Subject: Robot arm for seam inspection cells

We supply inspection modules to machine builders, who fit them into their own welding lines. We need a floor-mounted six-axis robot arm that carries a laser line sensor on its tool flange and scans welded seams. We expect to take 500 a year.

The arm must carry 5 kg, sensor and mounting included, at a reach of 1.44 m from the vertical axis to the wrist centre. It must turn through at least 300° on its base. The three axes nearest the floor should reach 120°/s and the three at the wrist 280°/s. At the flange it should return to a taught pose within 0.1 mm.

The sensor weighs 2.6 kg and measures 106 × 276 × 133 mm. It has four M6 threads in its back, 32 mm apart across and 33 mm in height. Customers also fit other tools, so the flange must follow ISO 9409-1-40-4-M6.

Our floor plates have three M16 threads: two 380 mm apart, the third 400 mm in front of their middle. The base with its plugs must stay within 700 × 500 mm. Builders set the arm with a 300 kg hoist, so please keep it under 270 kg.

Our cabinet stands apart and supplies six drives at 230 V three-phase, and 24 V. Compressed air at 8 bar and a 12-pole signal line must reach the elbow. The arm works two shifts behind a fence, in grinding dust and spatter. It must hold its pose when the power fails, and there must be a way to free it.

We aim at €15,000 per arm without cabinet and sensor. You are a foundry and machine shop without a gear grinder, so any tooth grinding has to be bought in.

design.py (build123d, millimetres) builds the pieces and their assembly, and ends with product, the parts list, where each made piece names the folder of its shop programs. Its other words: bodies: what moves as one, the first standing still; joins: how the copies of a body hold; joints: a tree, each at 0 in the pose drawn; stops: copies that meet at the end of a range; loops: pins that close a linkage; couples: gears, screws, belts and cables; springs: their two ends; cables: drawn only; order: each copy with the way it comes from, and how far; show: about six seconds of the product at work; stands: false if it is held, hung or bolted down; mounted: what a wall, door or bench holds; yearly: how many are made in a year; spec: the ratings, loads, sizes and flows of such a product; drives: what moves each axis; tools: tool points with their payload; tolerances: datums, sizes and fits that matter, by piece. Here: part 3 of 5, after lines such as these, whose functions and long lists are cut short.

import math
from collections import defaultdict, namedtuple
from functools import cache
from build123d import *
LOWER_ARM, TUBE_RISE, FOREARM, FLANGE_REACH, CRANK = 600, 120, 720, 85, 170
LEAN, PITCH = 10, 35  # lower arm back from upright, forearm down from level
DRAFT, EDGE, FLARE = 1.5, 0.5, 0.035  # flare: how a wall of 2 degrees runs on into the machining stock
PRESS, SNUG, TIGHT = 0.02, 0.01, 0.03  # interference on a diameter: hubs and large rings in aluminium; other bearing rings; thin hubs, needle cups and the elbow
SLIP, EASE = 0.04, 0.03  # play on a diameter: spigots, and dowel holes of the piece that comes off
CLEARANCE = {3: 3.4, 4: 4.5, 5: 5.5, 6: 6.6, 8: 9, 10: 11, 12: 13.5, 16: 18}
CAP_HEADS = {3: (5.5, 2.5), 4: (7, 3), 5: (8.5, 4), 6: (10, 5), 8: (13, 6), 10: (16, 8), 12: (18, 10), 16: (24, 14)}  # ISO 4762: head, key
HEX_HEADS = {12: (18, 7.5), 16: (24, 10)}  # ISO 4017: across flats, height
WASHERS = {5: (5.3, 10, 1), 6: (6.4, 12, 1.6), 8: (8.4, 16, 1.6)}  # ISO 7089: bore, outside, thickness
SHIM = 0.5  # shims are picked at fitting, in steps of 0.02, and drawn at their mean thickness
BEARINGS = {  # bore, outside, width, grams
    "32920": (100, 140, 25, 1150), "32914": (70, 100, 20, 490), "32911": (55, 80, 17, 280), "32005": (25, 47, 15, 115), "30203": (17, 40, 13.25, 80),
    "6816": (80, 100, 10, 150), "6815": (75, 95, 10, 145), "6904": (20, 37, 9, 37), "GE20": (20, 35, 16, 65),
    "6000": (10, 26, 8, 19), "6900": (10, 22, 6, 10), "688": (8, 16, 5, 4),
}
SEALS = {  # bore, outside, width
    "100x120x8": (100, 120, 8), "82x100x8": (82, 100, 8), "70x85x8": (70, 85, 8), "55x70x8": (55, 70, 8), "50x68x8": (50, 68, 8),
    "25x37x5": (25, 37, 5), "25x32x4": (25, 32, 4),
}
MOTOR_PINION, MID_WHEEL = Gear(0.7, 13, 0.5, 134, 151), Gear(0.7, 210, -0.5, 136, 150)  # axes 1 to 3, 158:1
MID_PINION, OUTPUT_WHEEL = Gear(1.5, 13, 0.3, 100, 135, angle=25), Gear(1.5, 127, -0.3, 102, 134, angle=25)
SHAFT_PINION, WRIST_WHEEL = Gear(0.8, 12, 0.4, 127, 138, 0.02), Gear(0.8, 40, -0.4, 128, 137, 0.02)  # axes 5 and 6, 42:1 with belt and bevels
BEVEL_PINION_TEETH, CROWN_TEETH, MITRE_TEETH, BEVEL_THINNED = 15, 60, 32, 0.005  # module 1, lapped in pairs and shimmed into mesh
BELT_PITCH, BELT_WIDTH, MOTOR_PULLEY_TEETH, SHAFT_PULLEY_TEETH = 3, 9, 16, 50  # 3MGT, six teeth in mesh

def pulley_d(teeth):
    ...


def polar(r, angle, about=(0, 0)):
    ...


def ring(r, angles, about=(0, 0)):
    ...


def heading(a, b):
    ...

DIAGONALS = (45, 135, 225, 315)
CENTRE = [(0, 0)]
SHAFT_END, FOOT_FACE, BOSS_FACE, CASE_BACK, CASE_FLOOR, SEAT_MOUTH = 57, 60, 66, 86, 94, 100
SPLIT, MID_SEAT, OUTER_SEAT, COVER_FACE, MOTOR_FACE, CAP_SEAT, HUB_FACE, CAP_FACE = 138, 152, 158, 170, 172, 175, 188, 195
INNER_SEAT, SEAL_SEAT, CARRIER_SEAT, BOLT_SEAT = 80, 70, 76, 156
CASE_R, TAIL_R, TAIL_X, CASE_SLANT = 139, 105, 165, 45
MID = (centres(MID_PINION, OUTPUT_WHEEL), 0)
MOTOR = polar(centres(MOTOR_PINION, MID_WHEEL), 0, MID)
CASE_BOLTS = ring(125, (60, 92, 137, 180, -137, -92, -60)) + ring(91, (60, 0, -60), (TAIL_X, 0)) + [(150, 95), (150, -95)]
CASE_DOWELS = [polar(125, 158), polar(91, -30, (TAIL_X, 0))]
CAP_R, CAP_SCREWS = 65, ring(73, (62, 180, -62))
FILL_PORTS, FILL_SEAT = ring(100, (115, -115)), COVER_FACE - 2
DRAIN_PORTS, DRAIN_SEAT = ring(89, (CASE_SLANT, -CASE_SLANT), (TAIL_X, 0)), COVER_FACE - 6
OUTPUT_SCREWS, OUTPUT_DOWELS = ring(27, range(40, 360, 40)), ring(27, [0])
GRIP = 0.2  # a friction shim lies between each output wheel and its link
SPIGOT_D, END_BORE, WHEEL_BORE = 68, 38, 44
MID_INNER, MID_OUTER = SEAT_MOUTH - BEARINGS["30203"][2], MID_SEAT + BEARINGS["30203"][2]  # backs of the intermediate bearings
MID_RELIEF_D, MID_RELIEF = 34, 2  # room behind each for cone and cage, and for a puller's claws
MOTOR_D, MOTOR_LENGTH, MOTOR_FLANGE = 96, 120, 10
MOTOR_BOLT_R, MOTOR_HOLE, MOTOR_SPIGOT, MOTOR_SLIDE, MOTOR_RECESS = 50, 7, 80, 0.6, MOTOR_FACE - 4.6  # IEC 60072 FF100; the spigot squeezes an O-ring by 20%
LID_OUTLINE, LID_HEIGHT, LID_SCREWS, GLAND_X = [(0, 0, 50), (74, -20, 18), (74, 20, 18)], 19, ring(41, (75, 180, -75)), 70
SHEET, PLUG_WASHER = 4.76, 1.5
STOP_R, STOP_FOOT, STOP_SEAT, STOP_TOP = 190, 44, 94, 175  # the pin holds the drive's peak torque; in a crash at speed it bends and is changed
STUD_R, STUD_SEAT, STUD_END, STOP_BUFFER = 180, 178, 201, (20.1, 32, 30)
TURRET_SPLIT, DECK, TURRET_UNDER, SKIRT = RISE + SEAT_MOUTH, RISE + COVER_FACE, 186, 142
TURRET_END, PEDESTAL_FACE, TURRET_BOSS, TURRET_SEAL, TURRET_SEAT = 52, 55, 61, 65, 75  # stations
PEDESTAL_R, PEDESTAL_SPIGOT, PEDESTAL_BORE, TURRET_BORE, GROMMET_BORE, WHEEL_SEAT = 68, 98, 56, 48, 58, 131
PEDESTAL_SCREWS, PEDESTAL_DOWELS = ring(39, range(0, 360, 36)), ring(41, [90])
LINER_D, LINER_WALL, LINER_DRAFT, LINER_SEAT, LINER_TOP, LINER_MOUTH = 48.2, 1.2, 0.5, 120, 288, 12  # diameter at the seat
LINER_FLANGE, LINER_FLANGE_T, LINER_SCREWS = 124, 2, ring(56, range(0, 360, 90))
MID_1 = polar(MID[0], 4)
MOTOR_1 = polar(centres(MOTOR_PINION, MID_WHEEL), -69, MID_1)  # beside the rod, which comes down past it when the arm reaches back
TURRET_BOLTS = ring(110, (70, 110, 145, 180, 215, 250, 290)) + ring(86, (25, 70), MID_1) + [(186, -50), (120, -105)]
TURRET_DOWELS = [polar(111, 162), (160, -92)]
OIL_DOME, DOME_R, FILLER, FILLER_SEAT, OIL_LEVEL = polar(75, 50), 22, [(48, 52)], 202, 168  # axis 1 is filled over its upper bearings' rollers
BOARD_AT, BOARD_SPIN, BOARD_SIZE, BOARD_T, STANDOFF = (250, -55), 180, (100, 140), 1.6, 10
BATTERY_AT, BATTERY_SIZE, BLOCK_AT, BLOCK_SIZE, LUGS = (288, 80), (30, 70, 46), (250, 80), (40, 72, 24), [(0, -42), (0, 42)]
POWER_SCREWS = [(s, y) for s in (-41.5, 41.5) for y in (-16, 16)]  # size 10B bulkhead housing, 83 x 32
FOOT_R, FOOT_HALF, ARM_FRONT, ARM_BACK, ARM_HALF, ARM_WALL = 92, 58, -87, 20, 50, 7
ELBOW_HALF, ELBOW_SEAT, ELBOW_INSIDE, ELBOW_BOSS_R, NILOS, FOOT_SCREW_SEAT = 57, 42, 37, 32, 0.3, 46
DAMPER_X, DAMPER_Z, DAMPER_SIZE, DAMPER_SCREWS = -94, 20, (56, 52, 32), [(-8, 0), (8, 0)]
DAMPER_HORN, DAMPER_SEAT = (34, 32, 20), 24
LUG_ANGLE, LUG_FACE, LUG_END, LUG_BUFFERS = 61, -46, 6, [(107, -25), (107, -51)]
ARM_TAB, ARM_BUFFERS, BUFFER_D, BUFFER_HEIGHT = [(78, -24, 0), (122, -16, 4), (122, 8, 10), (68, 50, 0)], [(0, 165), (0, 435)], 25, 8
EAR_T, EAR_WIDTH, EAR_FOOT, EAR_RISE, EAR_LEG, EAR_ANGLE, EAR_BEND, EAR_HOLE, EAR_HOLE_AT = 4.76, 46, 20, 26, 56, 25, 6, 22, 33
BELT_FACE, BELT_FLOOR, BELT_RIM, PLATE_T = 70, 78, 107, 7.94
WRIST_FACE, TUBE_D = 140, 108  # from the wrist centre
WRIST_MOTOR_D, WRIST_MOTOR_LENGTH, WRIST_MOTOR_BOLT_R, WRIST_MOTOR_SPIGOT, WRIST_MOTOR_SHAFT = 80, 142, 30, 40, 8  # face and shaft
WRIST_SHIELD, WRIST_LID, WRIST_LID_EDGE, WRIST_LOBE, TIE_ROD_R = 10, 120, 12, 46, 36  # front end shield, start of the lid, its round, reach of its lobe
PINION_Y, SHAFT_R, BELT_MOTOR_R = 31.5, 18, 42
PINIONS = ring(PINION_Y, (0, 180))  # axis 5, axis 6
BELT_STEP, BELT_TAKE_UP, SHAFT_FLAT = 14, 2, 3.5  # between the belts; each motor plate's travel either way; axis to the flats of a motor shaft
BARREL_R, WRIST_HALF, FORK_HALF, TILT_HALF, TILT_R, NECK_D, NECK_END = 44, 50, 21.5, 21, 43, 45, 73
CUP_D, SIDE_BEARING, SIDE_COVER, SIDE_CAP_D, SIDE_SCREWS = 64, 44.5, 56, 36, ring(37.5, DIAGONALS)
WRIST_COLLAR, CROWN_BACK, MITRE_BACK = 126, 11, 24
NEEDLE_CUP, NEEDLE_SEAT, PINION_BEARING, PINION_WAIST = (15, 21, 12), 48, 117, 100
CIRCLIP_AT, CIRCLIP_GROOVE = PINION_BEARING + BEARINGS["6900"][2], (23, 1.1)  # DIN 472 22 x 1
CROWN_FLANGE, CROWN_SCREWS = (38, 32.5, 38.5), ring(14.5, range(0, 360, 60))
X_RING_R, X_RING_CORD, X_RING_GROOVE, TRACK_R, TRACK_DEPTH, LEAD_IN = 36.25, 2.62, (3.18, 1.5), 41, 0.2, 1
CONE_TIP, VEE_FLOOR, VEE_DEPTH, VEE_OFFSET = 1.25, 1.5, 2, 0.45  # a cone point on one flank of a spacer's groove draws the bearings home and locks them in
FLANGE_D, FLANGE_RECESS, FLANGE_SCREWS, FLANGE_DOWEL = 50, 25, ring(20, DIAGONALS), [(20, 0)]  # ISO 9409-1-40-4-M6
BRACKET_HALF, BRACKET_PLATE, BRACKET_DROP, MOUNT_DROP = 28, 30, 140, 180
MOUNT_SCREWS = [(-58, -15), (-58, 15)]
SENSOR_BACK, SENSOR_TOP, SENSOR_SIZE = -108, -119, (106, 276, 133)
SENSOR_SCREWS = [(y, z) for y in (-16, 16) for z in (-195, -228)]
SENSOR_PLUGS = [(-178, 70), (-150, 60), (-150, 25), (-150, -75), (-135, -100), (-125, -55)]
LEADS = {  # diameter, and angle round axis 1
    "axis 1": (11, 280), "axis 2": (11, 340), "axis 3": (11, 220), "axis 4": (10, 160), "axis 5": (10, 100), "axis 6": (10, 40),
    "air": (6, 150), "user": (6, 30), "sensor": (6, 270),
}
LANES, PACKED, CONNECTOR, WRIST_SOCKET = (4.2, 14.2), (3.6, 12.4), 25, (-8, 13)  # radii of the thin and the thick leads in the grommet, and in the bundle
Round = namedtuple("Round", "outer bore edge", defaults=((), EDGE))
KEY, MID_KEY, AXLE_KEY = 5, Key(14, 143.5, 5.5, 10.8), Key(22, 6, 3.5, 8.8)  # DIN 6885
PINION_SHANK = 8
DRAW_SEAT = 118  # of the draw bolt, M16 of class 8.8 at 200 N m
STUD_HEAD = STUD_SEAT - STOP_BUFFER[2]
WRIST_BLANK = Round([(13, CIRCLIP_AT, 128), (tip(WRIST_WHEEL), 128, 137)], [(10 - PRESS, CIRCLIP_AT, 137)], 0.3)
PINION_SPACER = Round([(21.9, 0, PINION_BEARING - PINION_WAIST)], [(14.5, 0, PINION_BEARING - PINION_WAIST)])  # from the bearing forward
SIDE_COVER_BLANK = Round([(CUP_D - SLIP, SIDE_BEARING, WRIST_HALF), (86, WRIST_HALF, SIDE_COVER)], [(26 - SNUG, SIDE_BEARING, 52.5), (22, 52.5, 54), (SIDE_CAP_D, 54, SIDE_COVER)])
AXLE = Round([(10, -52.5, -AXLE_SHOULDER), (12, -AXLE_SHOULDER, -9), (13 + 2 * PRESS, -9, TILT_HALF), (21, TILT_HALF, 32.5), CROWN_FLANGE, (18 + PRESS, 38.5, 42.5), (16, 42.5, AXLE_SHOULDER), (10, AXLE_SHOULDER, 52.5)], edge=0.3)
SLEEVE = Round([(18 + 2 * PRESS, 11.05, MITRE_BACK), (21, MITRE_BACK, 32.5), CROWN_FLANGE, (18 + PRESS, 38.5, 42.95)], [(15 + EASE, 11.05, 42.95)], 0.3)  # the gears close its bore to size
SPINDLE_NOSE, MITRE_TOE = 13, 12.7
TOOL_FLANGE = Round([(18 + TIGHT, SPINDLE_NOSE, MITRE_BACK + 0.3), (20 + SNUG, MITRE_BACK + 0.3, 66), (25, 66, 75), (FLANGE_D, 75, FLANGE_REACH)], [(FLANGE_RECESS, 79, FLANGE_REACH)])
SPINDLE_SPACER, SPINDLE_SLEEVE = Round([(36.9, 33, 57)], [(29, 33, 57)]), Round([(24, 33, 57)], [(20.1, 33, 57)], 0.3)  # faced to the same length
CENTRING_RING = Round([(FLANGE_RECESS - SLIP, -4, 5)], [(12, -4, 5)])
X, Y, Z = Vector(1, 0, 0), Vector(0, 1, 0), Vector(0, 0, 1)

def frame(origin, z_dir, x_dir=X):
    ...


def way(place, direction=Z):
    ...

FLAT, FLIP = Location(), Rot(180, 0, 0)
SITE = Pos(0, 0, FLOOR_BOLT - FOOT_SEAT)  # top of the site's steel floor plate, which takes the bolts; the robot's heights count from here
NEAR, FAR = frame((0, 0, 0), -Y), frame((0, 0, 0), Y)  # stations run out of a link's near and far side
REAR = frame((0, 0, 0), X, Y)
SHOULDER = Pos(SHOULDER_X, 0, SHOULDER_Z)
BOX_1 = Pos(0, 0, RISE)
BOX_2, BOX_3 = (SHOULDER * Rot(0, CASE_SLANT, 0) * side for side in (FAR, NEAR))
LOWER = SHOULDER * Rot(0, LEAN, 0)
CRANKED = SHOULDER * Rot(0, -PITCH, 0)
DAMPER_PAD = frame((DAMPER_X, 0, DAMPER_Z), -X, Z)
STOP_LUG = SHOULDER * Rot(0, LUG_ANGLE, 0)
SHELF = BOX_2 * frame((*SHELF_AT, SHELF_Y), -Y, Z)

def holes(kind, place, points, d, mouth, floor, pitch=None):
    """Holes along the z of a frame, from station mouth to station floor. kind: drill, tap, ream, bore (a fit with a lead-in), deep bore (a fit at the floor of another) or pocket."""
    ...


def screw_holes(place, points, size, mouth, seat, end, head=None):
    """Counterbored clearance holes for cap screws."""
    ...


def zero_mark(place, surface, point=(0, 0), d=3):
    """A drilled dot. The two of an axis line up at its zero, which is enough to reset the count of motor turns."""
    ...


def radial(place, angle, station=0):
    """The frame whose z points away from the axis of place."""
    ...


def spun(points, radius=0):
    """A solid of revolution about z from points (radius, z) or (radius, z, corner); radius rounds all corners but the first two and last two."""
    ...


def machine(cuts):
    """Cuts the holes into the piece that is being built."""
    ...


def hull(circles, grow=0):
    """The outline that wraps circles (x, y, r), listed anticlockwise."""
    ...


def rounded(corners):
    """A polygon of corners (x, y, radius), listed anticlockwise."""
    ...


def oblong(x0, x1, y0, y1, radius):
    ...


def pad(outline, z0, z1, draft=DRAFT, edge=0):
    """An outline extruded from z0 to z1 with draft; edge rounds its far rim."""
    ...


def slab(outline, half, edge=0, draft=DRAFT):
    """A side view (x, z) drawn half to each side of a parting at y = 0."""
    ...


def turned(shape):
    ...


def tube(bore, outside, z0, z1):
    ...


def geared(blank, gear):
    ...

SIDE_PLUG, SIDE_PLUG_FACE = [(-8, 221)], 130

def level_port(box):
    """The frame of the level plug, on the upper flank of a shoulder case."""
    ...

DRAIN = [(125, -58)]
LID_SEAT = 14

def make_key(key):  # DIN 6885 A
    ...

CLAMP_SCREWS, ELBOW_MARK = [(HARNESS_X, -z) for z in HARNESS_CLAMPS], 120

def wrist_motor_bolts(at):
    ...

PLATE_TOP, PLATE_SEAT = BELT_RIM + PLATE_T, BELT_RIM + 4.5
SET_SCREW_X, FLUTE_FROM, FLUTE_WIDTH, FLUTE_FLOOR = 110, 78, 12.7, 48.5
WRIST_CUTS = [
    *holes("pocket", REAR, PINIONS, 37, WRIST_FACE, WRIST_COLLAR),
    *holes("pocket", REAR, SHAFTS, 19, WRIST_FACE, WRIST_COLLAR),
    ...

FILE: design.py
FORK_END, FORK_CORNER, RECESS_FROM, RECESS_HALF, RECESS_FLOOR = 47.5, 6, 30, 24, 41
NOSE_R = BARREL_R + 0.4  # the cheeks where they face the tilt body
WRIST_MARK = zero_mark(FLAT, NOSE_R, (0, FORK_HALF + 5))


def wrist_body(stock=0):
    with BuildPart() as part:
        for x, width, height, corner in ((0, 96, 83, 24), (60, 100, 89, 36), (WRIST_COLLAR + 2, 105, 106, 49)):
            half = [(width / 2, height / 2 - 1.5, corner), (0, height / 2, 0), (-width / 2, height / 2 - 1.5, corner)]
            with BuildSketch(Plane.YZ.offset(x)):
                add(rounded(half + [(-y, -z, r) for y, z, r in half]))
        loft()
        add(REAR * tube(0, TUBE_D, WRIST_COLLAR - 4, WRIST_FACE))
        add(slab(hull([(0, 0, BARREL_R + 1)]), WRIST_HALF + stock))
    return part.part


def wrist_room(stock=0):
    with BuildPart() as part:
        extrude(oblong(-70, FORK_END - stock, stock - FORK_HALF, FORK_HALF - stock, FORK_CORNER), 60, both=True)
        add(REAR * pad(oblong(-14, 14, -31, 31, 8), 40, 112, edge=6))
    return part.part


def make_wrist_housing():
    with BuildPart() as part:
        add(wrist_body())
        add(wrist_room(), mode=Mode.SUBTRACT)
        add([pad(oblong(RECESS_FROM, WRIST_COLLAR, -RECESS_HALF, RECESS_HALF, FORK_CORNER), up * RECESS_FLOOR, up * 60, 0) for up in (1, -1)], mode=Mode.SUBTRACT)  # a straight way to the four screws
        track, nose, lead = FORK_HALF + TRACK_DEPTH, NOSE_R - LEAD_IN, (FORK_HALF - 1, FORK_HALF + 2)
        for side in (NEAR, FAR):
            add(side * pad(hull([(x, 0, FLUTE_WIDTH / 2) for x in (FLUTE_FROM, SET_SCREW_X)]), FLUTE_FLOOR, 60, 0), mode=Mode.SUBTRACT)
            # The seal's track, and lead-ins on the two edges that it crosses on its way in
            add(side * spun([(0, TILT_HALF), (TRACK_R, TILT_HALF), (TRACK_R, track), (CUP_D / 2 + LEAD_IN, track), (CUP_D / 2 - 1, track + LEAD_IN + 1), (0, track + LEAD_IN + 1)]), mode=Mode.SUBTRACT)
            add(side * (pad(oblong(-60, 14, -60, 60, 0), *lead, 0) - pad(hull([(0, 0, nose - 1), (30, 0, nose - 1)]), *lead, -45)), mode=Mode.SUBTRACT)
        machine(WRIST_CUTS + WRIST_MARK)
        add([REAR * Pos(*p) * tube(0, CIRCLIP_GROOVE[0], CIRCLIP_AT, CIRCLIP_AT + CIRCLIP_GROOVE[1]) for p in PINIONS], mode=Mode.SUBTRACT)
    return part.part


SIDE_SCREW_SEAT = 52.5
SIDE_COVER_CUTS = screw_holes(FLAT, SIDE_SCREWS, 3, SIDE_COVER, SIDE_SCREW_SEAT, WRIST_HALF)


def make_wrist_side_cover():
    with BuildPart() as part:
        add(turned(SIDE_COVER_BLANK))
        machine(SIDE_COVER_CUTS)
    return part.part


NECK_SCREW_AT = 49
NECK_SCREWS = [radial(FLAT, angle, -NECK_SCREW_AT) for angle in (0, 180)]
TILT_CUTS = [
    *holes("bore", FLIP, CENTRE, 37 - SNUG, NECK_END, MITRE_BACK),
    *holes("pocket", FLIP, CENTRE, 34.5, MITRE_BACK, 10),
    *holes("pocket", FLIP, CENTRE, 11, 10, 8),
    *holes("pocket", NEAR, CENTRE, 36, TILT_HALF, 10),
    *holes("ream", NEAR, CENTRE, 13, 10, -TILT_HALF - 1),
    *(cut for place in NECK_SCREWS for cut in holes("tap", place, CENTRE, 5, 27, 16)),
    *zero_mark(radial(FLAT, 180), TILT_R - 0.4, (4 - TILT_HALF, 0)),
    *zero_mark(radial(FLAT, 180, 4 - NECK_END), NECK_D / 2 + 1),
]


def tilt_body(stock=0):
    with BuildPart() as part:
        add(slab(Rot(0, 0, -90) * hull([(0, 0, TILT_R)]), TILT_HALF + stock))
        with BuildPart():
            for z, half_x, half_y in ((-28, 32, 19), (-46, 25, TILT_HALF - 0.2), (-56, NECK_D / 2 + 1.5, NECK_D / 2 - 0.5), (-NECK_END, NECK_D / 2 + 0.5, NECK_D / 2)):
                with BuildSketch(Plane.XY.offset(z)):
                    Ellipse(half_x, half_y)
            loft()
    return part.part


def make_tilt_body():
    with BuildPart() as part:
        add(tilt_body())
        with Locations((0, 0, AXLE_KEY.way / 2)):
            Box(KEY, 2 * TILT_HALF, AXLE_KEY.way, mode=Mode.SUBTRACT)
        width, depth = X_RING_GROOVE
        add([side * tube(2 * X_RING_R - width, 2 * X_RING_R + width, TILT_HALF - depth, TILT_HALF + 1) for side in (NEAR, FAR)], mode=Mode.SUBTRACT)
        machine(TILT_CUTS)
    return part.part


CROWN_HOLES = holes("drill", FLAT, CROWN_SCREWS, CLEARANCE[4], CROWN_FLANGE[2], CROWN_FLANGE[1])


def make_tilt_axle():
    with BuildPart() as part:
        add(turned(AXLE))
        add(make_key(AXLE_KEY), mode=Mode.SUBTRACT)
        machine(CROWN_HOLES)
    return part.part


def make_idler_sleeve():
    with BuildPart() as part:
        add(turned(SLEEVE))
        machine(CROWN_HOLES)
    return part.part


def make_wrist_wheel():
    return geared(WRIST_BLANK, WRIST_WHEEL)


def spacer(shape, screw_at):
    r, z = shape.outer[0][0] / 2, screw_at + VEE_OFFSET
    flank = [(r - VEE_DEPTH, VEE_FLOOR / 2), (r + 1, VEE_FLOOR / 2 + VEE_DEPTH + 1)]
    with BuildPart() as part:
        add(turned(shape))
        add(spun([(x, z - w) for x, w in flank] + [(x, z + w) for x, w in flank[::-1]]), mode=Mode.SUBTRACT)
    return part.part


def make_pinion_spacer():
    return spacer(PINION_SPACER, PINION_BEARING - SET_SCREW_X)


def make_spindle_spacer():
    return spacer(SPINDLE_SPACER, NECK_SCREW_AT)


def make_spindle_sleeve():
    return turned(SPINDLE_SLEEVE)


FLANGE_CUTS = holes("tap", FLAT, FLANGE_SCREWS, 6, FLANGE_REACH, 73) + holes("ream", FLAT, FLANGE_DOWEL, 6, FLANGE_REACH, 74)
SPINDLE_THREAD, FLANGE_MARK = holes("tap", FLAT, CENTRE, 5, SPINDLE_NOSE, SPINDLE_NOSE + 10), zero_mark(radial(FLAT, 180, 79), FLANGE_D / 2)


def make_tool_flange():
    with BuildPart() as part:
        add(turned(TOOL_FLANGE))
        machine(FLANGE_CUTS + SPINDLE_THREAD + FLANGE_MARK)
    return part.part


def make_centring_ring():
    return turned(CENTRING_RING)


BRACKET_SIDE = [(50, 0, 0), (-52, 0, 0), (-52, -92, 10), (-68, -102, 0), (-68, -BRACKET_DROP, 0), (-48, -BRACKET_DROP, 0), (-26, -98, 10), (-26, -BRACKET_PLATE, 9), (34, -BRACKET_PLATE, 0), (50, -6, 0)]

BRACKET_SEAT = -11
BRACKET_CUTS = [
    *holes("bore", FLAT, CENTRE, FLANGE_RECESS, 0, -4),
    *holes("ream", FLAT, FLANGE_DOWEL, 6, 0, -7),
    *holes("drill", FLAT, FLANGE_SCREWS, CLEARANCE[6], 0, BRACKET_SEAT),
    *holes("pocket", FLAT, FLANGE_SCREWS, 11.5, -BRACKET_PLATE - 3, BRACKET_SEAT),
    *holes("tap", FLAT, MOUNT_SCREWS, 6, -BRACKET_DROP, 14 - BRACKET_DROP),
]


def make_sensor_bracket():
    with BuildPart() as part:
        extrude(NEAR * rounded(BRACKET_SIDE), BRACKET_HALF, both=True)
        machine(BRACKET_CUTS)
    return part.part


MOUNT_SIDE = [(SENSOR_BACK, -128, 0), (SENSOR_BACK, -240, 0), (-98, -240, 0), (-98, -MOUNT_DROP, 9), (-48, -MOUNT_DROP, 3), (-48, -BRACKET_DROP, 0), (-98, -BRACKET_DROP, 9), (-98, -128, 0)]
MOUNT_CUTS = [*screw_holes(FLAT, MOUNT_SCREWS, 6, -MOUNT_DROP, -BRACKET_DROP - 8, -BRACKET_DROP), *holes("drill", REAR, SENSOR_SCREWS, CLEARANCE[6], SENSOR_BACK, -98)]


def make_sensor_mount():
    with BuildPart() as part:
        extrude(NEAR * rounded(MOUNT_SIDE), BRACKET_HALF, both=True)
        machine(MOUNT_CUTS)
    return part.part


# ================================================================ bought parts
def hexagon(across, z0, z1):
    with BuildPart() as part:
        with BuildSketch(Plane.XY.offset(z0)):
            RegularPolygon(across / 2, 6, major_radius=False)
        extrude(amount=z1 - z0)
    return part.part


def make_cap_screw(d, length):
    head, key = CAP_HEADS[d]
    with BuildPart() as part:
        add(spun([(0, -length), (d / 2 - 0.4, -length), (d / 2, 0.4 - length), (d / 2, 0), (head / 2, 0), (head / 2, 0.9 * d), (0.45 * head, d), (0, d)]))
        add(hexagon(key, 0.45 * d, d), mode=Mode.SUBTRACT)
    return part.part


def make_button_screw():  # ISO 7380 M5x10
    with BuildPart() as part:
        add(spun([(0, -10), (2.5, -10), (2.5, 0), (4.75, 0), (4.75, 0.5), (3, 2.75, 2), (0, 2.75)]))
        add(hexagon(3, 0.8, 2.75), mode=Mode.SUBTRACT)
    return part.part


def make_hex_bolt(d, length):
    with BuildPart() as part:
        add(tube(0, d, -length, 0))
        add(hexagon(HEX_HEADS[d][0], 0, HEX_HEADS[d][1]))
    return part.part


def make_tie_nut():  # ISO 4032 M12
    with BuildPart() as part:
        add(hexagon(18, 0, 10.8))
        Hole(6)
    return part.part


def make_set_screw(d, length):
    with BuildPart() as part:
        add(turned(Round([(d, -length, 0)], edge=0.1 * d)))
        add(hexagon(d / 2, -0.6 * d, 0), mode=Mode.SUBTRACT)
    return part.part


def make_cone_screw(d, length):  # ISO 4027
    with BuildPart() as part:
        add(spun([(0, -length), (CONE_TIP / 2, -length), (d / 2, (d - CONE_TIP) / 2 - length), (d / 2, -EDGE), (d / 2 - EDGE, 0), (0, 0)]))
        add(hexagon(d / 2, -0.6 * d, 0), mode=Mode.SUBTRACT)
    return part.part


def make_dowel(d, length):
    return turned(Round([(d, 0, length)]))


def make_diamond_pin(d, length):
    """Its upper half is relieved on both sides, so that it locates along y only."""
    with BuildPart() as part:
        add(make_dowel(d + SNUG, length))
        with BuildSketch(Plane.XY.offset(length / 2 - EDGE)):
            Circle(d)
            Polygon((0.4 * d, 0), (0, 0.6 * d), (-0.4 * d, 0), (0, -0.6 * d), align=None, mode=Mode.SUBTRACT)
        extrude(amount=length, mode=Mode.SUBTRACT)
    return part.part


def make_friction_shim(bore, spigot, size, screws, dowels):
    with BuildPart() as part:
        add(tube(bore + 1, spigot - 1, -GRIP, 0))
        machine(holes("drill", FLAT, screws, CLEARANCE[size], 0, -GRIP) + holes("drill", FLAT, dowels, 8.1, 0, -GRIP))
    return part.part


def make_circlip():  # DIN 472 22 x 1, as it lies in its groove
    r = CIRCLIP_GROOVE[0] / 2
    with BuildPart() as part:
        with BuildSketch():
            Circle(r)
            with Locations((0.5, 0)):
                Circle(r - 2, mode=Mode.SUBTRACT)
            with Locations(*ring(r - 2.2, (30, -30))):
                Circle(2)
                Circle(1, mode=Mode.SUBTRACT)
            with Locations((r, 0)):
                Rectangle(r, 7, mode=Mode.SUBTRACT)
        extrude(amount=1)
    return part.part


def make_stud_buffer():
    return turned(Round([(6, -10, 0), (BUFFER_D, 0, BUFFER_HEIGHT)]))


def make_ring(bore, outside, width):
    return tube(bore, outside, 0, width)


def make_o_ring(radius, cord):
    return Solid.make_torus(radius, cord / 2)


def make_x_ring():
    half = X_RING_CORD / 2
    lobe = [(0.7 * half, 0), (half, 0.5 * half), (half, 0.8 * half), (0.8 * half, half), (0.5 * half, half)]
    return spun([polar(math.hypot(*p), heading((0, 0), p) + turn, (X_RING_R, 0)) for turn in range(0, 360, 90) for p in lobe])


def make_harness_grommet():  # each lead has its own hole and fills it
    with BuildPart() as part:
        add(turned(Round([(GROMMET_BORE + 2, 187, 192), (GROMMET_BORE + 8, 192, 196)], edge=1.5)))
        machine([cut for d, angle in LEADS.values() for cut in holes("pocket", FLAT, [polar(LANES[d > 6], angle)], d, 196, 187)])
    return part.part


def make_cable_clamp(bore, rise, screws, depth):
    half = bore / 2 + 4
    with BuildPart() as part:
        extrude(NEAR * rounded([(-half, 0, 3), (-half, -rise - half, half - 1), (half, -rise - half, half - 1), (half, 0, 3)]), 7, both=True)
        add(Pos(0, 0, -rise) * NEAR * tube(0, bore, -7, 7), mode=Mode.SUBTRACT)
        with Locations(*screws):
            Cylinder(2.5, 2 * depth, mode=Mode.SUBTRACT)
    return part.part


def make_foam_strip():  # drawn as squeezed between the motor plates
    return pad(oblong(-BELT_TAKE_UP, BELT_TAKE_UP, -62, 62, 0), BELT_RIM, PLATE_TOP, 0)


def make_seal(name):
    bore, outside, width = SEALS[name]
    a, b = bore / 2, outside / 2
    return spun([(a + 1, 0), (b, 0), (b, width), (b - 1.5, width), (b - 1.5, 1.5), (a + 2.5, 1.5), (a + 2, width - 1), (a, width - 1), (a, width - 2)])


def make_bearing(name, outer):
    """One ring; a tapered bearing's raceway opens toward +z. The rings meet where the balls or rollers run"""
    bore, outside, width, _ = BEARINGS[name]
    low, high = ((bore + share * (outside - bore)) / 2 + 0.05 * outer for share in ((0.35, 0.6) if name.startswith("3") else (0.32, 0.32)))
    seat = (outside if outer else bore) / 2
    return spun([(seat, 0), (low, 0), (high, width), (seat, width)])


def make_spherical_ring(outer):
    """One ring of a GE20: the ball is 29 across, and the outer ring 12 wide."""
    bore, outside, width, _ = BEARINGS["GE20"]
    with BuildPart() as part:
        add(tube(bore, outside, 2 * outer, width - 2 * outer))
        with Locations((0, 0, width / 2)):
            Sphere(14.5 + 0.02 * outer, mode=Mode.SUBTRACT if outer else Mode.INTERSECT)
    return part.part


def make_breather():
    with BuildPart() as part:
        add(turned(Round([(3, OIL_LEVEL - FILLER_SEAT - 8, -12), (16, -12, 0), (21, 0, 3)])))
        add(hexagon(17, 3, 11))
    return part.part


def make_oil_plug():  # DIN 908 M16x1.5
    with BuildPart() as part:
        add(turned(Round([(16, -12, 0), (21, 0, 3)])))
        add(hexagon(8, -4.5, 3), mode=Mode.SUBTRACT)
    return part.part


def make_fill_plug():  # its baffle and felt aren't drawn
    with BuildPart() as part:
        add(make_oil_plug())
        Hole(1.5)
    return part.part


def make_taper_plug():  # DIN 906 M12x1.5
    with BuildPart() as part:
        add(turned(Round([(12, -10, 0)])))
        add(hexagon(6, -5, 0), mode=Mode.SUBTRACT)
    return part.part


def make_motor_connector():  # socket and plug as one
    with BuildPart() as part:
        add(turned(Round([(16, -8, 0), (15, 0, 5.5), (21, 5.5, 20), (16, 20, CONNECTOR)])))
        add(hexagon(19, 0, 3.5))
    return part.part


Servo = namedtuple("Servo", "shaft gap room rotor_end brake_end resolver_end")  # diameters, then stations
MAIN_SERVO, WRIST_SERVO = Servo(20, 52, 70, 72, 96, 114), Servo(12, 36, 60, 76, 104, 124)


def servo_room(servo):
    return turned(Round([(servo.shaft + 0.1, -4, 14), (servo.gap + 1, 14, servo.rotor_end + 2), (servo.room, servo.rotor_end + 2, servo.resolver_end + 2)], edge=0.01))


def make_motor_brake(servo):
    return tube(servo.shaft + 1, servo.room, servo.rotor_end + 2, servo.brake_end)


def make_motor_resolver(servo):
    return tube(servo.shaft + 1, servo.gap, servo.brake_end, servo.resolver_end)


def make_main_motor():
    half = MOTOR_D / 2
    with BuildPart() as part:
        extrude(oblong(-half, half, -half, half, 8), MOTOR_FLANGE)
        add(turned(Round([(MOTOR_SPIGOT - SLIP, -3, 1), (MOTOR_D - 1, 1, 24), (MOTOR_D - 5, 24, 96), (MOTOR_D - 1, 96, MOTOR_LENGTH)])))
        with PolarLocations(MOTOR_BOLT_R, 4, 45):
            add(tube(0, 12, MOTOR_FLANGE, MOTOR_LENGTH), mode=Mode.SUBTRACT)
        add(servo_room(MAIN_SERVO), mode=Mode.SUBTRACT)
        machine(holes("drill", FLAT, ring(MOTOR_BOLT_R, DIAGONALS), MOTOR_HOLE, MOTOR_FLANGE, 0) + MAIN_MOTOR_THREADS)
    return part.part


MAIN_MOTOR_THREADS = holes("tap", FLAT, LID_SCREWS, 4, MOTOR_LENGTH, MOTOR_LENGTH - 9)
WRIST_MOTOR_THREADS = holes("tap", FLAT, wrist_motor_bolts((0, 0)), 4, 0, 10) + holes("tap", FLAT, [WRIST_SOCKET], 16, WRIST_MOTOR_LENGTH, WRIST_MOTOR_LENGTH - 9, 1.5)


def make_main_rotor():
    s, nose = MAIN_SERVO, MOTOR_PINION.z1 - MOTOR_FACE
    with BuildPart() as part:
        add(turned(Round([(s.shaft, nose, 16), (s.gap, 16, s.rotor_end), (s.shaft, s.rotor_end, s.resolver_end)])))
        machine(holes("pocket", FLAT, CENTRE, PINION_SHANK, nose, 1))
    return part.part


def make_wrist_motor():
    with BuildPart() as part:
        add(turned(Round([(WRIST_MOTOR_SPIGOT - SLIP, -3, 0), (WRIST_MOTOR_D, 0, WRIST_SHIELD), (WRIST_MOTOR_D - 2, WRIST_SHIELD, WRIST_LID + 1)])))
        with PolarLocations(WRIST_MOTOR_D / 2 + 1, 3, 90, 270):
            add(tube(0, 16, WRIST_SHIELD, WRIST_LID), mode=Mode.SUBTRACT)
        with PolarLocations(TIE_ROD_R, 3, 90, 270):  # tie rods lie in the flutes
            add(tube(0, 7, WRIST_SHIELD - 1, WRIST_LID + 1))
        add(pad(hull([(0, 0, WRIST_MOTOR_D / 2), (WRIST_LOBE, 0, 16)]), WRIST_LID, WRIST_MOTOR_LENGTH, 2, WRIST_LID_EDGE))
        add(pad(hull([(20, 0, 18), (WRIST_LOBE, 0, 13)]), WRIST_LID + 1, WRIST_LID - 16, 2, 7))
        add(servo_room(WRIST_SERVO), mode=Mode.SUBTRACT)
        machine(WRIST_MOTOR_THREADS)
    return part.part


def make_wrist_rotor():
    s = WRIST_SERVO
    with BuildPart() as part:
        add(turned(Round([(WRIST_MOTOR_SHAFT - SNUG, -35, -4), (s.shaft, -4, 16), (s.gap, 16, s.rotor_end), (s.shaft, s.rotor_end, s.resolver_end)])))
        with Locations((0, 0, -4.5)), PolarLocations(SHAFT_FLAT, 2, 0, 180):
            Box(2, 8, 40, align=(Align.MIN, Align.CENTER, Align.MAX), mode=Mode.SUBTRACT)
    return part.part


BOX_END, BOX_HALF, BOX_WALL, OUTLET_AT, USER_AT = 212, 26, 5, (-19, 0), (19, 0)
BOX_INBOARD, BOX_OUTBOARD = (frame((56, side * BOX_HALF, 181), Y * side, Z) for side in (1, -1))
BOX_THREADS = holes("tap", BOX_OUTBOARD, [USER_AT, OUTLET_AT], 12, 0, -BOX_WALL, 1) + holes("tap", BOX_INBOARD, CENTRE, 16, 0, -BOX_WALL, 1.5)


def make_connection_box():
    with BuildPart() as part:
        add(pad(oblong(-26, 76, -BOX_HALF, BOX_HALF, 8), WRIST_MOTOR_LENGTH, BOX_END, 0, 3))
        add(pad(oblong(-23, 73, BOX_WALL - BOX_HALF, BOX_HALF - BOX_WALL, 5), WRIST_MOTOR_LENGTH + 3, BOX_END - 3, 0), mode=Mode.SUBTRACT)
        machine(BOX_THREADS + holes("drill", BOX_INBOARD, [USER_AT, OUTLET_AT], 6.2, 0, -BOX_WALL) + holes("drill", FLAT, [WRIST_SOCKET], 14, WRIST_MOTOR_LENGTH, WRIST_MOTOR_LENGTH + 3))
    return part.part


def make_toothed_belt():  # its back without the teeth
    wheels = [(0, 0, pulley_d(SHAFT_PULLEY_TEETH) / 2), (math.hypot(SHAFT_R, BELT_MOTOR_R), 0, pulley_d(MOTOR_PULLEY_TEETH) / 2)]
    with BuildPart() as part:
        extrude(hull(wheels, 1.7), BELT_WIDTH)
        extrude(hull(wheels), BELT_WIDTH, mode=Mode.SUBTRACT)
    return part.part


def bevel(teeth, mate, width, shift, back, bore):
    """A straight bevel gear of module 1, its apex at the origin and a tooth on +x; back: its outline (radius, z) behind the heel."""
    cone, reach = math.atan2(teeth, mate), math.hypot(teeth, mate) / 2
    r, alpha, toe = teeth / 2 / math.cos(cone), math.radians(20), 1 - width / reach

    def point(height, side):
        roll = math.acos(min(1, r * math.cos(alpha) / (r + height)))
        half = (math.pi / 2 + 2 * shift * math.tan(alpha) - BEVEL_THINNED) / (2 * r) + math.tan(alpha) - alpha - math.tan(roll) + roll
        return Vector(teeth / 2 + height * math.cos(cone), side * half * (r + height), mate / 2 - height * math.sin(cone))

    heights = [shift + h for h in (-1.5, -0.7, -0.1, 0.5, 1)]
    heel = [point(h, -1) for h in heights] + [point(h, 1) for h in heights[::-1]]
    tooth = Solid.make_loft([Wire.make_polygon([p * f for p in heel]) for f in (0.998, toe + 0.002)], ruled=True)
    root, under = point(shift - 1.25, 0), point(shift - 1.8, 0)
    with BuildPart() as part:
        add(spun([(bore / 2, under.Z * toe), (under.X * toe, under.Z * toe), (root.X * toe, root.Z * toe), (root.X, root.Z), (under.X, under.Z), *back, (bore / 2, back[-1][1])]))
        with PolarLocations(0, teeth):
            add(tooth)
    return part.part


def make_bevel_pinion():
    race, waist, shoulder = NEEDLE_CUP[0] / 2, 6.75, PINION_BEARING - SHIM
    shank = [(race, 36), (race, PINION_WAIST - 5), (waist, PINION_WAIST), (waist, shoulder), (5, shoulder), (5, WRIST_WHEEL.z1)]
    return bevel(BEVEL_PINION_TEETH, CROWN_TEETH, 10, 0.3, shank, 0)


CROWN_SEAT = CROWN_FLANGE[2] - PINION_Y
CROWN_THREADS = holes("tap", FLAT, CROWN_SCREWS, 4, CROWN_SEAT, CROWN_BACK)


def make_crown_wheel():
    with BuildPart() as part:
        add(bevel(CROWN_TEETH, BEVEL_PINION_TEETH, 10, -0.3, [(29, CROWN_BACK)], 18))
        machine(holes("pocket", FLAT, CENTRE, CROWN_FLANGE[0] + 0.5, CROWN_SEAT - 1, CROWN_SEAT) + CROWN_THREADS)
    return part.part


def make_mitre_gear():
    return bevel(MITRE_TEETH, MITRE_TEETH, 6, 0, [(12, 19), (12, MITRE_BACK - SHIM)], 18)


def make_power_plug():
    with BuildPart() as part:
        extrude(oblong(-46.5, 46.5, -21.5, 21.5, 4), 4)
        add(pad(oblong(-36, 36, -21, 21, 5), 4, 30, 0))
        add(pad(oblong(-37.5, 37.5, -22.5, 22.5, 8), 30, 92, 1, 5))
        add(pad(oblong(-32, 32, -17, 17, 3), 0, -14, 0))
        add([NEAR * pad(hull([(x, 16, 7), (1.1 * x, 48, 5)]), -27, 27, 0) for x in (-22, 22)])  # latches
        add(Pos(0, 0, 76) * REAR * tube(0, 22, 30, 52))
        machine(holes("drill", FLAT, POWER_SCREWS, CLEARANCE[4], 4, 0))
    return part.part


def make_panel_part(thread, head, height):
    """Round sockets, couplings, buttons and plugs that screw into a panel."""
    return turned(Round([(thread, -10, 0), (head, 0, height / 2), (0.7 * head, height / 2, height)]))


def make_release_button():  # it lies below the rim of its collar, out of reach of a foot or a tool
    with BuildPart() as part:
        add(turned(Round([(12, -10, 0), (22, 0, 12)], [(17, 3, 12)])))
        add(tube(0, 13, 3, 6))
    return part.part


def make_lugged_box(length, width, height):
    with BuildPart() as part:
        extrude(oblong(-8, 8, -48, 48, 4), BOARD_T)
        add(pad(oblong(-length / 2, length / 2, -width / 2, width / 2, 4), 0, height, 0, 2))
        machine(holes("drill", FLAT, LUGS, CLEARANCE[3], BOARD_T, 0))
    return part.part


SENSOR_THREADS = holes("tap", REAR, SENSOR_SCREWS, 6, SENSOR_BACK, SENSOR_BACK - 12) + holes("tap", FLAT, SENSOR_PLUGS, 12, SENSOR_TOP, SENSOR_TOP - 12, 1)


def make_vision_sensor():
    with BuildPart() as part:
        with Locations((SENSOR_BACK, 0, SENSOR_TOP)):
            Box(*SENSOR_SIZE, align=(Align.MAX, Align.CENTER, Align.MAX))
        fillet(part.edges(), 2)
        machine(SENSOR_THREADS)
    return part.part


# ================================================================ where each copy sits, what it moves with, and when it goes in
# The three main gearboxes run in oil; their covers, caps and the bearing carrier go on with flange sealant. Elbow, axis 4 and wrist are greased.
# Screws in the moving links go in with medium thread lock. Oil, grease, sealant and thread lock aren't listed as pieces or joins
PLACES, BODY, BOUGHT = defaultdict(list), {}, {}
JOINS, JOINTS, COUPLES, SPRINGS, ORDER = [], [], [], [], []
IVORY, BLACK_STEEL, YELLOW_ZINC, RUBBER, PALE = "#dcd5b8 paint", "blackened steel", "brass", "black rubber", "#cfccbe plastic"


def at(place, point, station=0, spin=0):
    return place * Pos(*point[:2], station) * Rot(0, 0, spin)


def on(place, station, flipped=False):
    return place * Pos(0, 0, station) * (FLIP if flipped else FLAT)


def on_site(point):
    return list(SITE.position + point)


def put(piece, body, place, **bought):
    PLACES[piece].append(SITE * place)
    copy = f"{piece}-{len(PLACES[piece])}"
    BODY[copy] = body
    if bought:
        BOUGHT[piece] = bought
    return copy


def pressed(piece, host, place, **bought):
    copy = put(piece, BODY[host], place, **bought)
    JOINS.append([copy, host, "press"])
    return copy


def step(copies, side=None, travel=200, **more):
    moves = {"from": list(side), "travel": travel} if side else {}
    return {"put": [copies] if isinstance(copies, str) else copies, **moves, **more}


def group(name, steps, side=None, travel=200, **more):
    return [{"group": name, "steps": steps}, step("@" + name, side, travel, **more)]


def screws(body, d, length, place, points, seat, flipped=False, finish=IVORY, travel=0, lock=False):
    name = f"M{d}x{length}"
    copies = [put(f"Cap screw {name}" + lock * " with thread lock", body, on(at(place, p), seat, flipped), bought=f"ISO4762 {name}", finish=finish) for p in points]
    return step(copies, way(on(place, 0, flipped)), travel or length + 2)


def dowels(host, d, length, place, points, face, flipped=False, spigot=False):
    """The first pin locates, or the spigot does; a diamond pin then only clocks. Pins m6 are tight in the host's reamed holes, and shut in between the floors of both pieces' holes; the round ones are drawn at the nominal size"""
    copies = []
    for k, p in enumerate(points):
        pin = on(at(place, p, 0, heading((0, 0) if spigot else points[0], p)), face, flipped) * Pos(0, 0, -length / 2)
        if k or spigot:
            copies.append(pressed(f"Diamond pin {d}x{length}", host, pin, bought=f"hardened and ground diamond locating pin {d} m6/g6 x {length}", material="steel", grams=round(d * d * length / 200)))
        else:
            copies.append(pressed(f"Dowel {d}x{length}", host, pin, bought=f"ISO2338 {d}x{length}"))
    return step(copies, way(on(place, 0, flipped)), length)


def bearing(name, shaft, housing, place):
    bore, outside, width, grams = BEARINGS[name]
    kind = {"3": "tapered roller", "6": "C3 sealed ball", "G": "sealed PTFE-lined spherical plain"}[name[0]]
    entry = {"bought": f"BEARING {name}"} if bore < 17 else {"bought": f"{kind} bearing {name}, {bore} x {outside} x {width}", "material": "bearing steel 100Cr6", "grams": grams / 2}
    return [pressed(f"Bearing {name} {side} ring", host, place, **entry) for side, host in (("inner", shaft), ("outer", housing))]


def mid_bearing(shaft, housing, box, mid, outer):
    """A bearing of an intermediate shaft: the step that presses its cone on, and those that seat its cup. The shim behind the outer cup takes out the end play."""
    back = on(at(box, mid), MID_OUTER if outer else MID_INNER, outer)
    shims = [step(shim(MID_RELIEF_D, 40, "frame", back * FLIP), way(back))] if outer else []
    cone, cup = bearing("30203", shaft, housing, back)
    return step(cone, -way(back), 30), [*shims, step(cup, way(back))]


def seal(name, housing, place):
    """Drawn as fitted; free, its rubber rim is 0.3 over the bore and its lip 1 under the shaft"""
    return pressed(f"Shaft seal {name}", housing, place, bought=f"radial shaft seal DIN 3760 {name}", material="rubber NBR", finish=RUBBER, grams=SEALS[name][1] // 3)


def oil_plug(place, piece="Oil plug", finish=BLACK_STEEL, bought="screw plug DIN 908 M16x1.5"):
    washer = put("Plug washer", "frame", place, bought="sealing ring DIN 7603 A 16 x 20 x 1.5", material="copper", finish="copper", grams=1.5)
    plug = put(piece, "frame", on(place, PLUG_WASHER), bought=bought, material="steel", finish=finish, grams=24, threads=[male(16, 1.5, 12)])
    return [step(washer, way(place), 20), step(plug, way(place), 50)]


def taper_plug(place):
    return step(put("Taper plug", "frame", place, bought="taper screw plug DIN 906 M12x1.5 with thread sealant", material="steel", finish=IVORY, grams=7, threads=[male(12, 1.5, 10)]), way(place), 20)


def washered(body, d, length, place, points, seat, aside=None):
    """Cap screws on washers; aside: the ways from which both are brought in under a motor's lid."""
    washers = [put(f"Washer M{d}", body, at(place, p, seat), bought=f"ISO7089 M{d}", finish=IVORY) for p in points]
    driven = screws(body, d, length, place, points, seat + WASHERS[d][2])
    if not aside:
        return [step(washers, way(place)), driven]
    return [step(copy, path=[list(way(place) * lift), list(side * 200)]) for copies, lift in ((washers, 4), (driven["put"], length + 2)) for copy, side in zip(copies, aside)]


def set_screws(body, d, length, places, tip_at):
    """Their tips bear at that station of each frame."""
    name = f"M{d}x{length}"
    return [step(put(f"Set screw {name} with thread lock", body, on(place, tip_at + length), bought=f"ISO4026 {name}", finish=BLACK_STEEL), way(place), 20) for place in places]


def cone_screws(body, places, surface):
    """They lock a spacer whose outside lies at that station of each frame."""
    tip_at = surface - VEE_DEPTH + VEE_OFFSET - (VEE_FLOOR - CONE_TIP) / 2
    entry = {"bought": "cone point set screw ISO 4027 M5x8", "material": "steel", "finish": BLACK_STEEL, "grams": 0.8, "threads": [male(5, 0.8, 6)]}
    return [step(put("Set screw M5x8 with thread lock", body, on(place, tip_at + 8), **entry), way(place), 20) for place in places]


def shim(bore, outside, body, place):
    return put(f"Shim {bore}x{outside}", body, place, bought=f"shim ring {bore} x {outside}, 0.1 to 1 thick as fitting asks", material="steel", grams=round((outside**2 - bore**2) / 340, 1))


def preload_shim(box):
    return put("Bearing shim", "frame", on(box, CAP_SEAT), bought="shim ring 70 x 80, 0.1 to 1 thick as the preload asks", material="steel", grams=5)


def end_screw(body, place):
    """A wide washer and a button screw on the end of a pin or spindle."""
    washer = put("End washer", body, place, bought="wide washer 5.3 x 20 x 1.5", material="steel", finish="zinc steel", grams=3)
    return [step(washer, way(place), 12), step(put("Button screw with thread lock", body, on(place, 1.5), bought="ISO7380 M5x10"), way(place), 12)]


def stud_buffers(body, place, points, seat):
    entry = {"bought": "polyurethane buffer 25 x 8 with stud M6x10", "material": "polyurethane", "finish": PALE, "grams": 12, "threads": [male(6, 1, 10)]}
    return step([put("Stud buffer", body, at(place, p, seat), **entry) for p in points], way(place), 15)


def motor_connector(body, place):
    return step(put("Motor connector", body, place, bought="keyed hybrid servo connector M16x1.5, 4 poles 400 V 10 A, 10 signal poles and screen", material="brass", finish=IVORY, grams=40, threads=[male(16, 1.5, 8)]), way(place), 10)


def male(d, pitch, length):
    return {"male": True, "d": d, "pitch": pitch, "from": [0, 0, 0], "to": [0, 0, -length]}


def female(cuts):
    return [{"male": False, "d": c.d, "pitch": c.pitch, "from": list(c.at), "to": list(c.at - c.out * c.depth)} for c in cuts]


def hinge(name, parent, body, place, **more):
    JOINTS.append({"name": name, "type": "hinge", "on": parent, "moves": body, "at": on_site(place.position), "axis": list(way(place)), **more})


def shaft(name, parent, place):
    hinge(name, parent, name, place)
    return name


def follows(joint, drive, ratio, between, **more):
    COUPLES.append({"follows": joint, "drive": drive, "ratio": ratio, "between": between, **more})


def meshed(gear, centre, mate, mate_centre, mate_spin):
    """The spin at which a gear's gaps take its mate's teeth."""
    line = heading(mate_centre, centre)
    return line + 180 + 180 / gear.teeth - (mate_spin - line) * mate.teeth / gear.teeth


MOTORS = {  # name, then grams of stator and case, rotor, brake and resolver
    "Main": ("AC servo motor 1 kW, 3.2 N m at 3000 rpm, 4500 rpm at most, with bored shaft, shaft seal, resolver and 24 V holding brake 4.5 N m", 3700, 1300, 650, 150),
    "Wrist": ("AC servo motor 330 W, 0.8 N m at 4000 rpm, with two flats on the shaft, resolver and 24 V holding brake 1.3 N m", 1650, 520, 330, 100),
}


def motor(size, body, rotor, place, spin=0):
    """spin: how far the rotor stands turned in the case."""
    name, *grams = MOTORS[size]
    parts = (("stator", body, IVORY, 0), ("rotor", rotor, "steel", spin), ("brake", body, BLACK_STEEL, 0), ("resolver", body, "copper", 0))
    threads = {"stator": {"threads": female(MAIN_MOTOR_THREADS if size == "Main" else WRIST_MOTOR_THREADS)}}
    return [put(f"{size} motor {part}", owner, place * Rot(0, 0, turn), bought=name, material="steel", finish=finish, grams=g, **threads.get(part, {})) for (part, owner, finish, turn), g in zip(parts, grams)]


def main_train(axis, box, wheel, wheel_spin, mid_at, motor_at, motor_spin, sense):
    """Intermediate shaft and motor of axis 1, 2 or 3: the shaft's copy, the steps that build it, and those that mount the motor."""
    out, flange = way(box), at(box, motor_at, MOTOR_FACE, motor_spin)
    middle, rotor = shaft(f"{axis} intermediate", "frame", at(box, mid_at, 126)), shaft(f"{axis} rotor", "frame", flange)
    spin = meshed(MID_PINION, mid_at, OUTPUT_WHEEL, (0, 0), wheel_spin)
    place = at(box, mid_at, 0, spin)
    mid_shaft = put("Intermediate shaft", middle, place)
    key = put("Key", middle, place, bought="parallel key DIN 6885 A 5x5x14", material="steel C45", grams=3)
    mid_wheel = pressed("Intermediate wheel", mid_shaft, place)
    unit = motor("Main", "frame", rotor, flange)
    # The motor's maker presses the pinion into the bare rotor, so no force goes through its bearings; the two are changed as one.
    pinion = pressed("Motor pinion", unit[1], at(box, motor_at, 0, meshed(MOTOR_PINION, motor_at, MID_WHEEL, mid_at, spin)))
    follows(middle, axis, sense * OUTPUT_WHEEL.teeth / MID_PINION.teeth, [mid_shaft, wheel])
    follows(rotor, middle, -MID_WHEEL.teeth / MOTOR_PINION.teeth, [pinion, mid_wheel])
    back = on(flange, MOTOR_LENGTH)
    return mid_shaft, [step(mid_shaft), step(key, way(place, X), 20), step(mid_wheel, out, 50)], [
        step(put("Motor O-ring", "frame", at(box, motor_at, MOTOR_RECESS + 0.8), bought="O-ring 76 x 2", material="rubber NBR", finish=RUBBER, grams=1), out, 20),
        *group(f"{axis} motor", [step(unit), step(pinion, -out, 30)], out, 60),
        screws("frame", 6, 20, flange, ring(MOTOR_BOLT_R, DIAGONALS), MOTOR_FLANGE),
        *group(f"{axis} gland plate", [step(put("Gland plate", "frame", back)), motor_connector("frame", at(back, (GLAND_X, 0)) * FLIP)], out, 40),
        step(put("Motor lid", "frame", on(back, EAR_T)), out, 40),
        screws("frame", 4, 25, back, LID_SCREWS, EAR_T + LID_SEAT),
    ]


def dowelled(wheel, face, cones, pins=OUTPUT_DOWELS, piece="Friction shim", bore=END_BORE, spigot=SPIGOT_D):
    """A main wheel with its bearing cones, and the pin and the friction shim on its end face, built aside."""
    grip = put(piece, BODY[wheel], face, bought=f"diamond-coated friction shim {bore + 1} x {spigot - 1} x {GRIP}, friction 0.5", material="steel", grams=round((spigot**2 - bore**2) / 1000))
    return [step(wheel), *cones, dowels(wheel, 8, 20, face, pins, 0, True, spigot=True), step(grip, -way(face), 20)]


def gear_set(axis, wheel_steps, mid_steps, beside, side):
    """The cones are pressed on at the bench. Each then lies behind the other shaft's wheel, so both shafts are set in mesh and lowered into their cups together."""
    return group(f"{axis} gears", [*wheel_steps, *group(f"{axis} intermediate", mid_steps, beside, 100)], side)


def build_turret():
    base, casting = put("Base", "base", FLAT), put("Frame", "frame", FLAT)
    hinge("axis 1", "base", "frame", on(BOX_1, 126), range=[-170, 170])
    wheel, cover = put("Turret wheel", "base", BOX_1), put("Turret cover", "frame", FLAT)
    mid_shaft, mid_steps, motor_steps = main_train("axis 1", BOX_1, wheel, 0, MID_1, MOTOR_1, -90, 1)
    buffer = put("Stop buffer", "frame", Pos(STUD_R, 0, STUD_HEAD), bought="polyurethane buffer bush 32 x 20 x 30", material="polyurethane", finish="#b8862b plastic", grams=18)
    (upper_cone, upper_cup), (lower_cone, lower_cup) = bearing("32911", wheel, casting, on(BOX_1, CAP_SEAT, True)), bearing("32920", wheel, cover, on(BOX_1, TURRET_SEAT))
    (outer_cone, outer_cup), (inner_cone, inner_cup) = mid_bearing(mid_shaft, casting, BOX_1, MID_1, outer=True), mid_bearing(mid_shaft, cover, BOX_1, MID_1, outer=False)
    wheel_steps = dowelled(wheel, on(BOX_1, TURRET_END), [step(upper_cone, Z, 40), step(lower_cone, -Z, 60)], PEDESTAL_DOWELS, "Turret friction shim", PEDESTAL_BORE, PEDESTAL_SPIGOT)
    ORDER.extend([
        step(base),
        step(pressed("Stop pin", base, Pos(-STOP_R, 0, 0)), Z),
        *group("turret", [
            step(casting),
            step(seal("55x70x8", casting, on(BOX_1, 185, True)), -Z),
            step(preload_shim(BOX_1), -Z),
            step(upper_cup, -Z),
            *outer_cup,
            *gear_set("axis 1", wheel_steps, [*mid_steps, outer_cone, inner_cone], Vector(MID_1).normalized(), -Z),
            dowels(casting, 8, 20, FLAT, TURRET_DOWELS, TURRET_SPLIT, True),
            *group("turret cover", [
                step(cover),
                step(seal("100x120x8", cover, on(BOX_1, TURRET_SEAL)), Z),
                step(lower_cup, Z),
                *inner_cup,
                *group("stop stud", [step(pressed("Stop stud", cover, Pos(STUD_R, 0, 0))), step(buffer, Z, 60)], -Z, 40)], -Z),
            screws("frame", 8, 35, FLAT, TURRET_BOLTS, TURRET_UNDER + 2, True),
            *oil_plug(at(FLAT, DRAIN[0], TURRET_UNDER - 2) * FLIP),
            *oil_plug(at(NEAR, SIDE_PLUG[0], SIDE_PLUG_FACE)),
            *oil_plug(at(BOX_1, FILLER[0], FILLER_SEAT), "Breather", IVORY, "breather plug M16x1.5 with dipstick")], Z, 400),
        screws("base", 10, 40, FLAT, PEDESTAL_SCREWS, WHEEL_SEAT, True, BLACK_STEEL),
        step(put("Harness liner", "base", FLAT), -Z, 320),
        screws("base", 5, 12, FLAT, LINER_SCREWS, LINER_SEAT - LINER_FLANGE_T, True),
        step(pressed("Harness grommet", casting, BOX_1, bought=f"slit push-in sealing insert {GROMMET_BORE}, for nine cables", material="rubber NBR", finish=RUBBER, grams=22), Z, 20),
        *motor_steps,
    ])

def shoulder_box(axis, box, wheel, wheel_place, wheel_spin):
    """The steps that put the gears into a shoulder case, and those that close it."""
    out, cover, cap = way(box), put("Shoulder cover", "frame", box), put("Bearing cap", "frame", box)
    mid_shaft, mid_steps, motor_steps = main_train(axis, box, wheel, wheel_spin, MID, MOTOR, 0, out.Y)
    lower, upper = sorted((at(box, port, FILL_SEAT) for port in FILL_PORTS), key=lambda place: place.position.Z)
    cone, cup = bearing("32914", wheel, "Frame-1", on(box, INNER_SEAT))
    (inner_cone, inner_cup), (outer_cone, outer_cup) = mid_bearing(mid_shaft, "Frame-1", box, MID, outer=False), mid_bearing(mid_shaft, cover, box, MID, outer=True)
    wheel_steps = dowelled(wheel, on(wheel_place, SHAFT_END), [step(cone, -out, 60)])
    return [*inner_cup, step(cup, out), *gear_set(axis, wheel_steps, [*mid_steps, outer_cone, inner_cone], way(box, X), out)], [
        dowels("Frame-1", 8, 20, box, CASE_DOWELS, SPLIT),
        *group(f"{axis} cover", [step(cover), *outer_cup], out),
        screws("frame", 8, 35, box, CASE_BOLTS, BOLT_SEAT),
        step(bearing("32911", wheel, cover, on(box, CAP_SEAT, True)), out),
        step(preload_shim(box), out),
        *group(f"{axis} cap", [step(cap), step(seal("50x68x8", cap, on(box, 185, True)), -out)], out),
        screws("frame", 6, 20, box, CAP_SCREWS, CAP_FACE),
        *(taper_plug(at(box, port, DRAIN_SEAT)) for port in DRAIN_PORTS),
        *oil_plug(lower, "Cover plug", IVORY),
        taper_plug(level_port(box)),
        *oil_plug(upper, "Fill plug", IVORY, "vent plug M16x1.5 with baffle and hexagon socket"),
        *motor_steps,
    ]


def build_shoulder():
    hinge("axis 2", "frame", "lower arm", SHOULDER * NEAR, range=[LEAN - 70, LEAN + 70], after={"axis 3": -PITCH})
    hinge("axis 3", "frame", "crank", on(SHOULDER * NEAR, 126), range=[-65 - PITCH, 70 - PITCH], after={"axis 2": LEAN})
    arm, crank = put("Lower arm", "lower arm", LOWER), put("Crank", "crank", CRANKED)
    wheel_2, wheel_3 = put("Output wheel", "lower arm", LOWER * FAR), put("Output wheel", "crank", CRANKED * NEAR)
    carrier = put("Bearing carrier", "frame", BOX_3)
    clamp = {"bought": "hinged cable clamp 26 with M5 insert", "material": "PA6", "finish": "black plastic", "grams": 12, "threads": female(holes("tap", FLAT, CENTRE, 5, 0, -7))}
    gears_2, close_2 = shoulder_box("axis 2", BOX_2, wheel_2, LOWER * FAR, LEAN - CASE_SLANT)
    gears_3, close_3 = shoulder_box("axis 3", BOX_3, wheel_3, CRANKED * NEAR, CASE_SLANT + PITCH)
    ORDER.extend([
        stud_buffers("frame", STOP_LUG, LUG_BUFFERS, LUG_FACE),
        step(put("Harness clamp", "frame", SHELF, **clamp), -way(SHELF), 10),
        screws("frame", 5, 12, SHELF, CENTRE, ARM_WALL),
        *group("lower arm", [
            step(arm),
            step(put("Damper", "lower arm", LOWER * DAMPER_PAD), way(LOWER, -X)),
            step([put("Damper sleeve", "lower arm", at(LOWER * DAMPER_PAD, p, DAMPER_HORN[2]), bought="spacer sleeve 6.2 x 8 x 4", material="steel", grams=0.6) for p in DAMPER_SCREWS], way(LOWER, -X), 40),
            *washered("lower arm", 6, 20, LOWER * DAMPER_PAD, DAMPER_SCREWS, DAMPER_SEAT),
            *(step(put("Harness clamp", "lower arm", at(LOWER * FAR, p, ARM_HALF - ARM_WALL), **clamp), way(LOWER, -Z), 600) for p in CLAMP_SCREWS),
            screws("lower arm", 5, 12, LOWER * FAR, CLAMP_SCREWS, ARM_HALF),
            stud_buffers("lower arm", LOWER * REAR, ARM_BUFFERS, ARM_BACK),
            step(bearing("6816", carrier, arm, on(LOWER * NEAR, 48)), -Y)], way(LOWER), 400),
        step(seal("70x85x8", "Frame-1", on(BOX_2, SEAL_SEAT)), Y),
        *gears_2,
        step([put("Washer M8", "lower arm", at(LOWER * FAR, p, FOOT_SCREW_SEAT) * FLIP, bought="ISO7089 M8", finish=BLACK_STEEL) for p in OUTPUT_SCREWS], -Y, 250),
        screws("lower arm", 8, 30, LOWER * FAR, OUTPUT_SCREWS, FOOT_SCREW_SEAT - WASHERS[8][2], True, BLACK_STEEL, 250),
        step(crank, path=[list(Y * 25), list(way(CRANKED, X) * 300)]),
        *group("carrier", [step(carrier), step(seal("70x85x8", carrier, on(BOX_3, SEAL_SEAT)), -Y)], -Y),
        *gears_3,
        step(put("Draw washer", "crank", CRANKED * NEAR), -Y),
        step(put("Draw bolt", "crank", on(CRANKED * NEAR, DRAW_SEAT), bought="ISO4017 M16x90", finish=BLACK_STEEL), -Y),
        *close_2, *close_3,
    ])
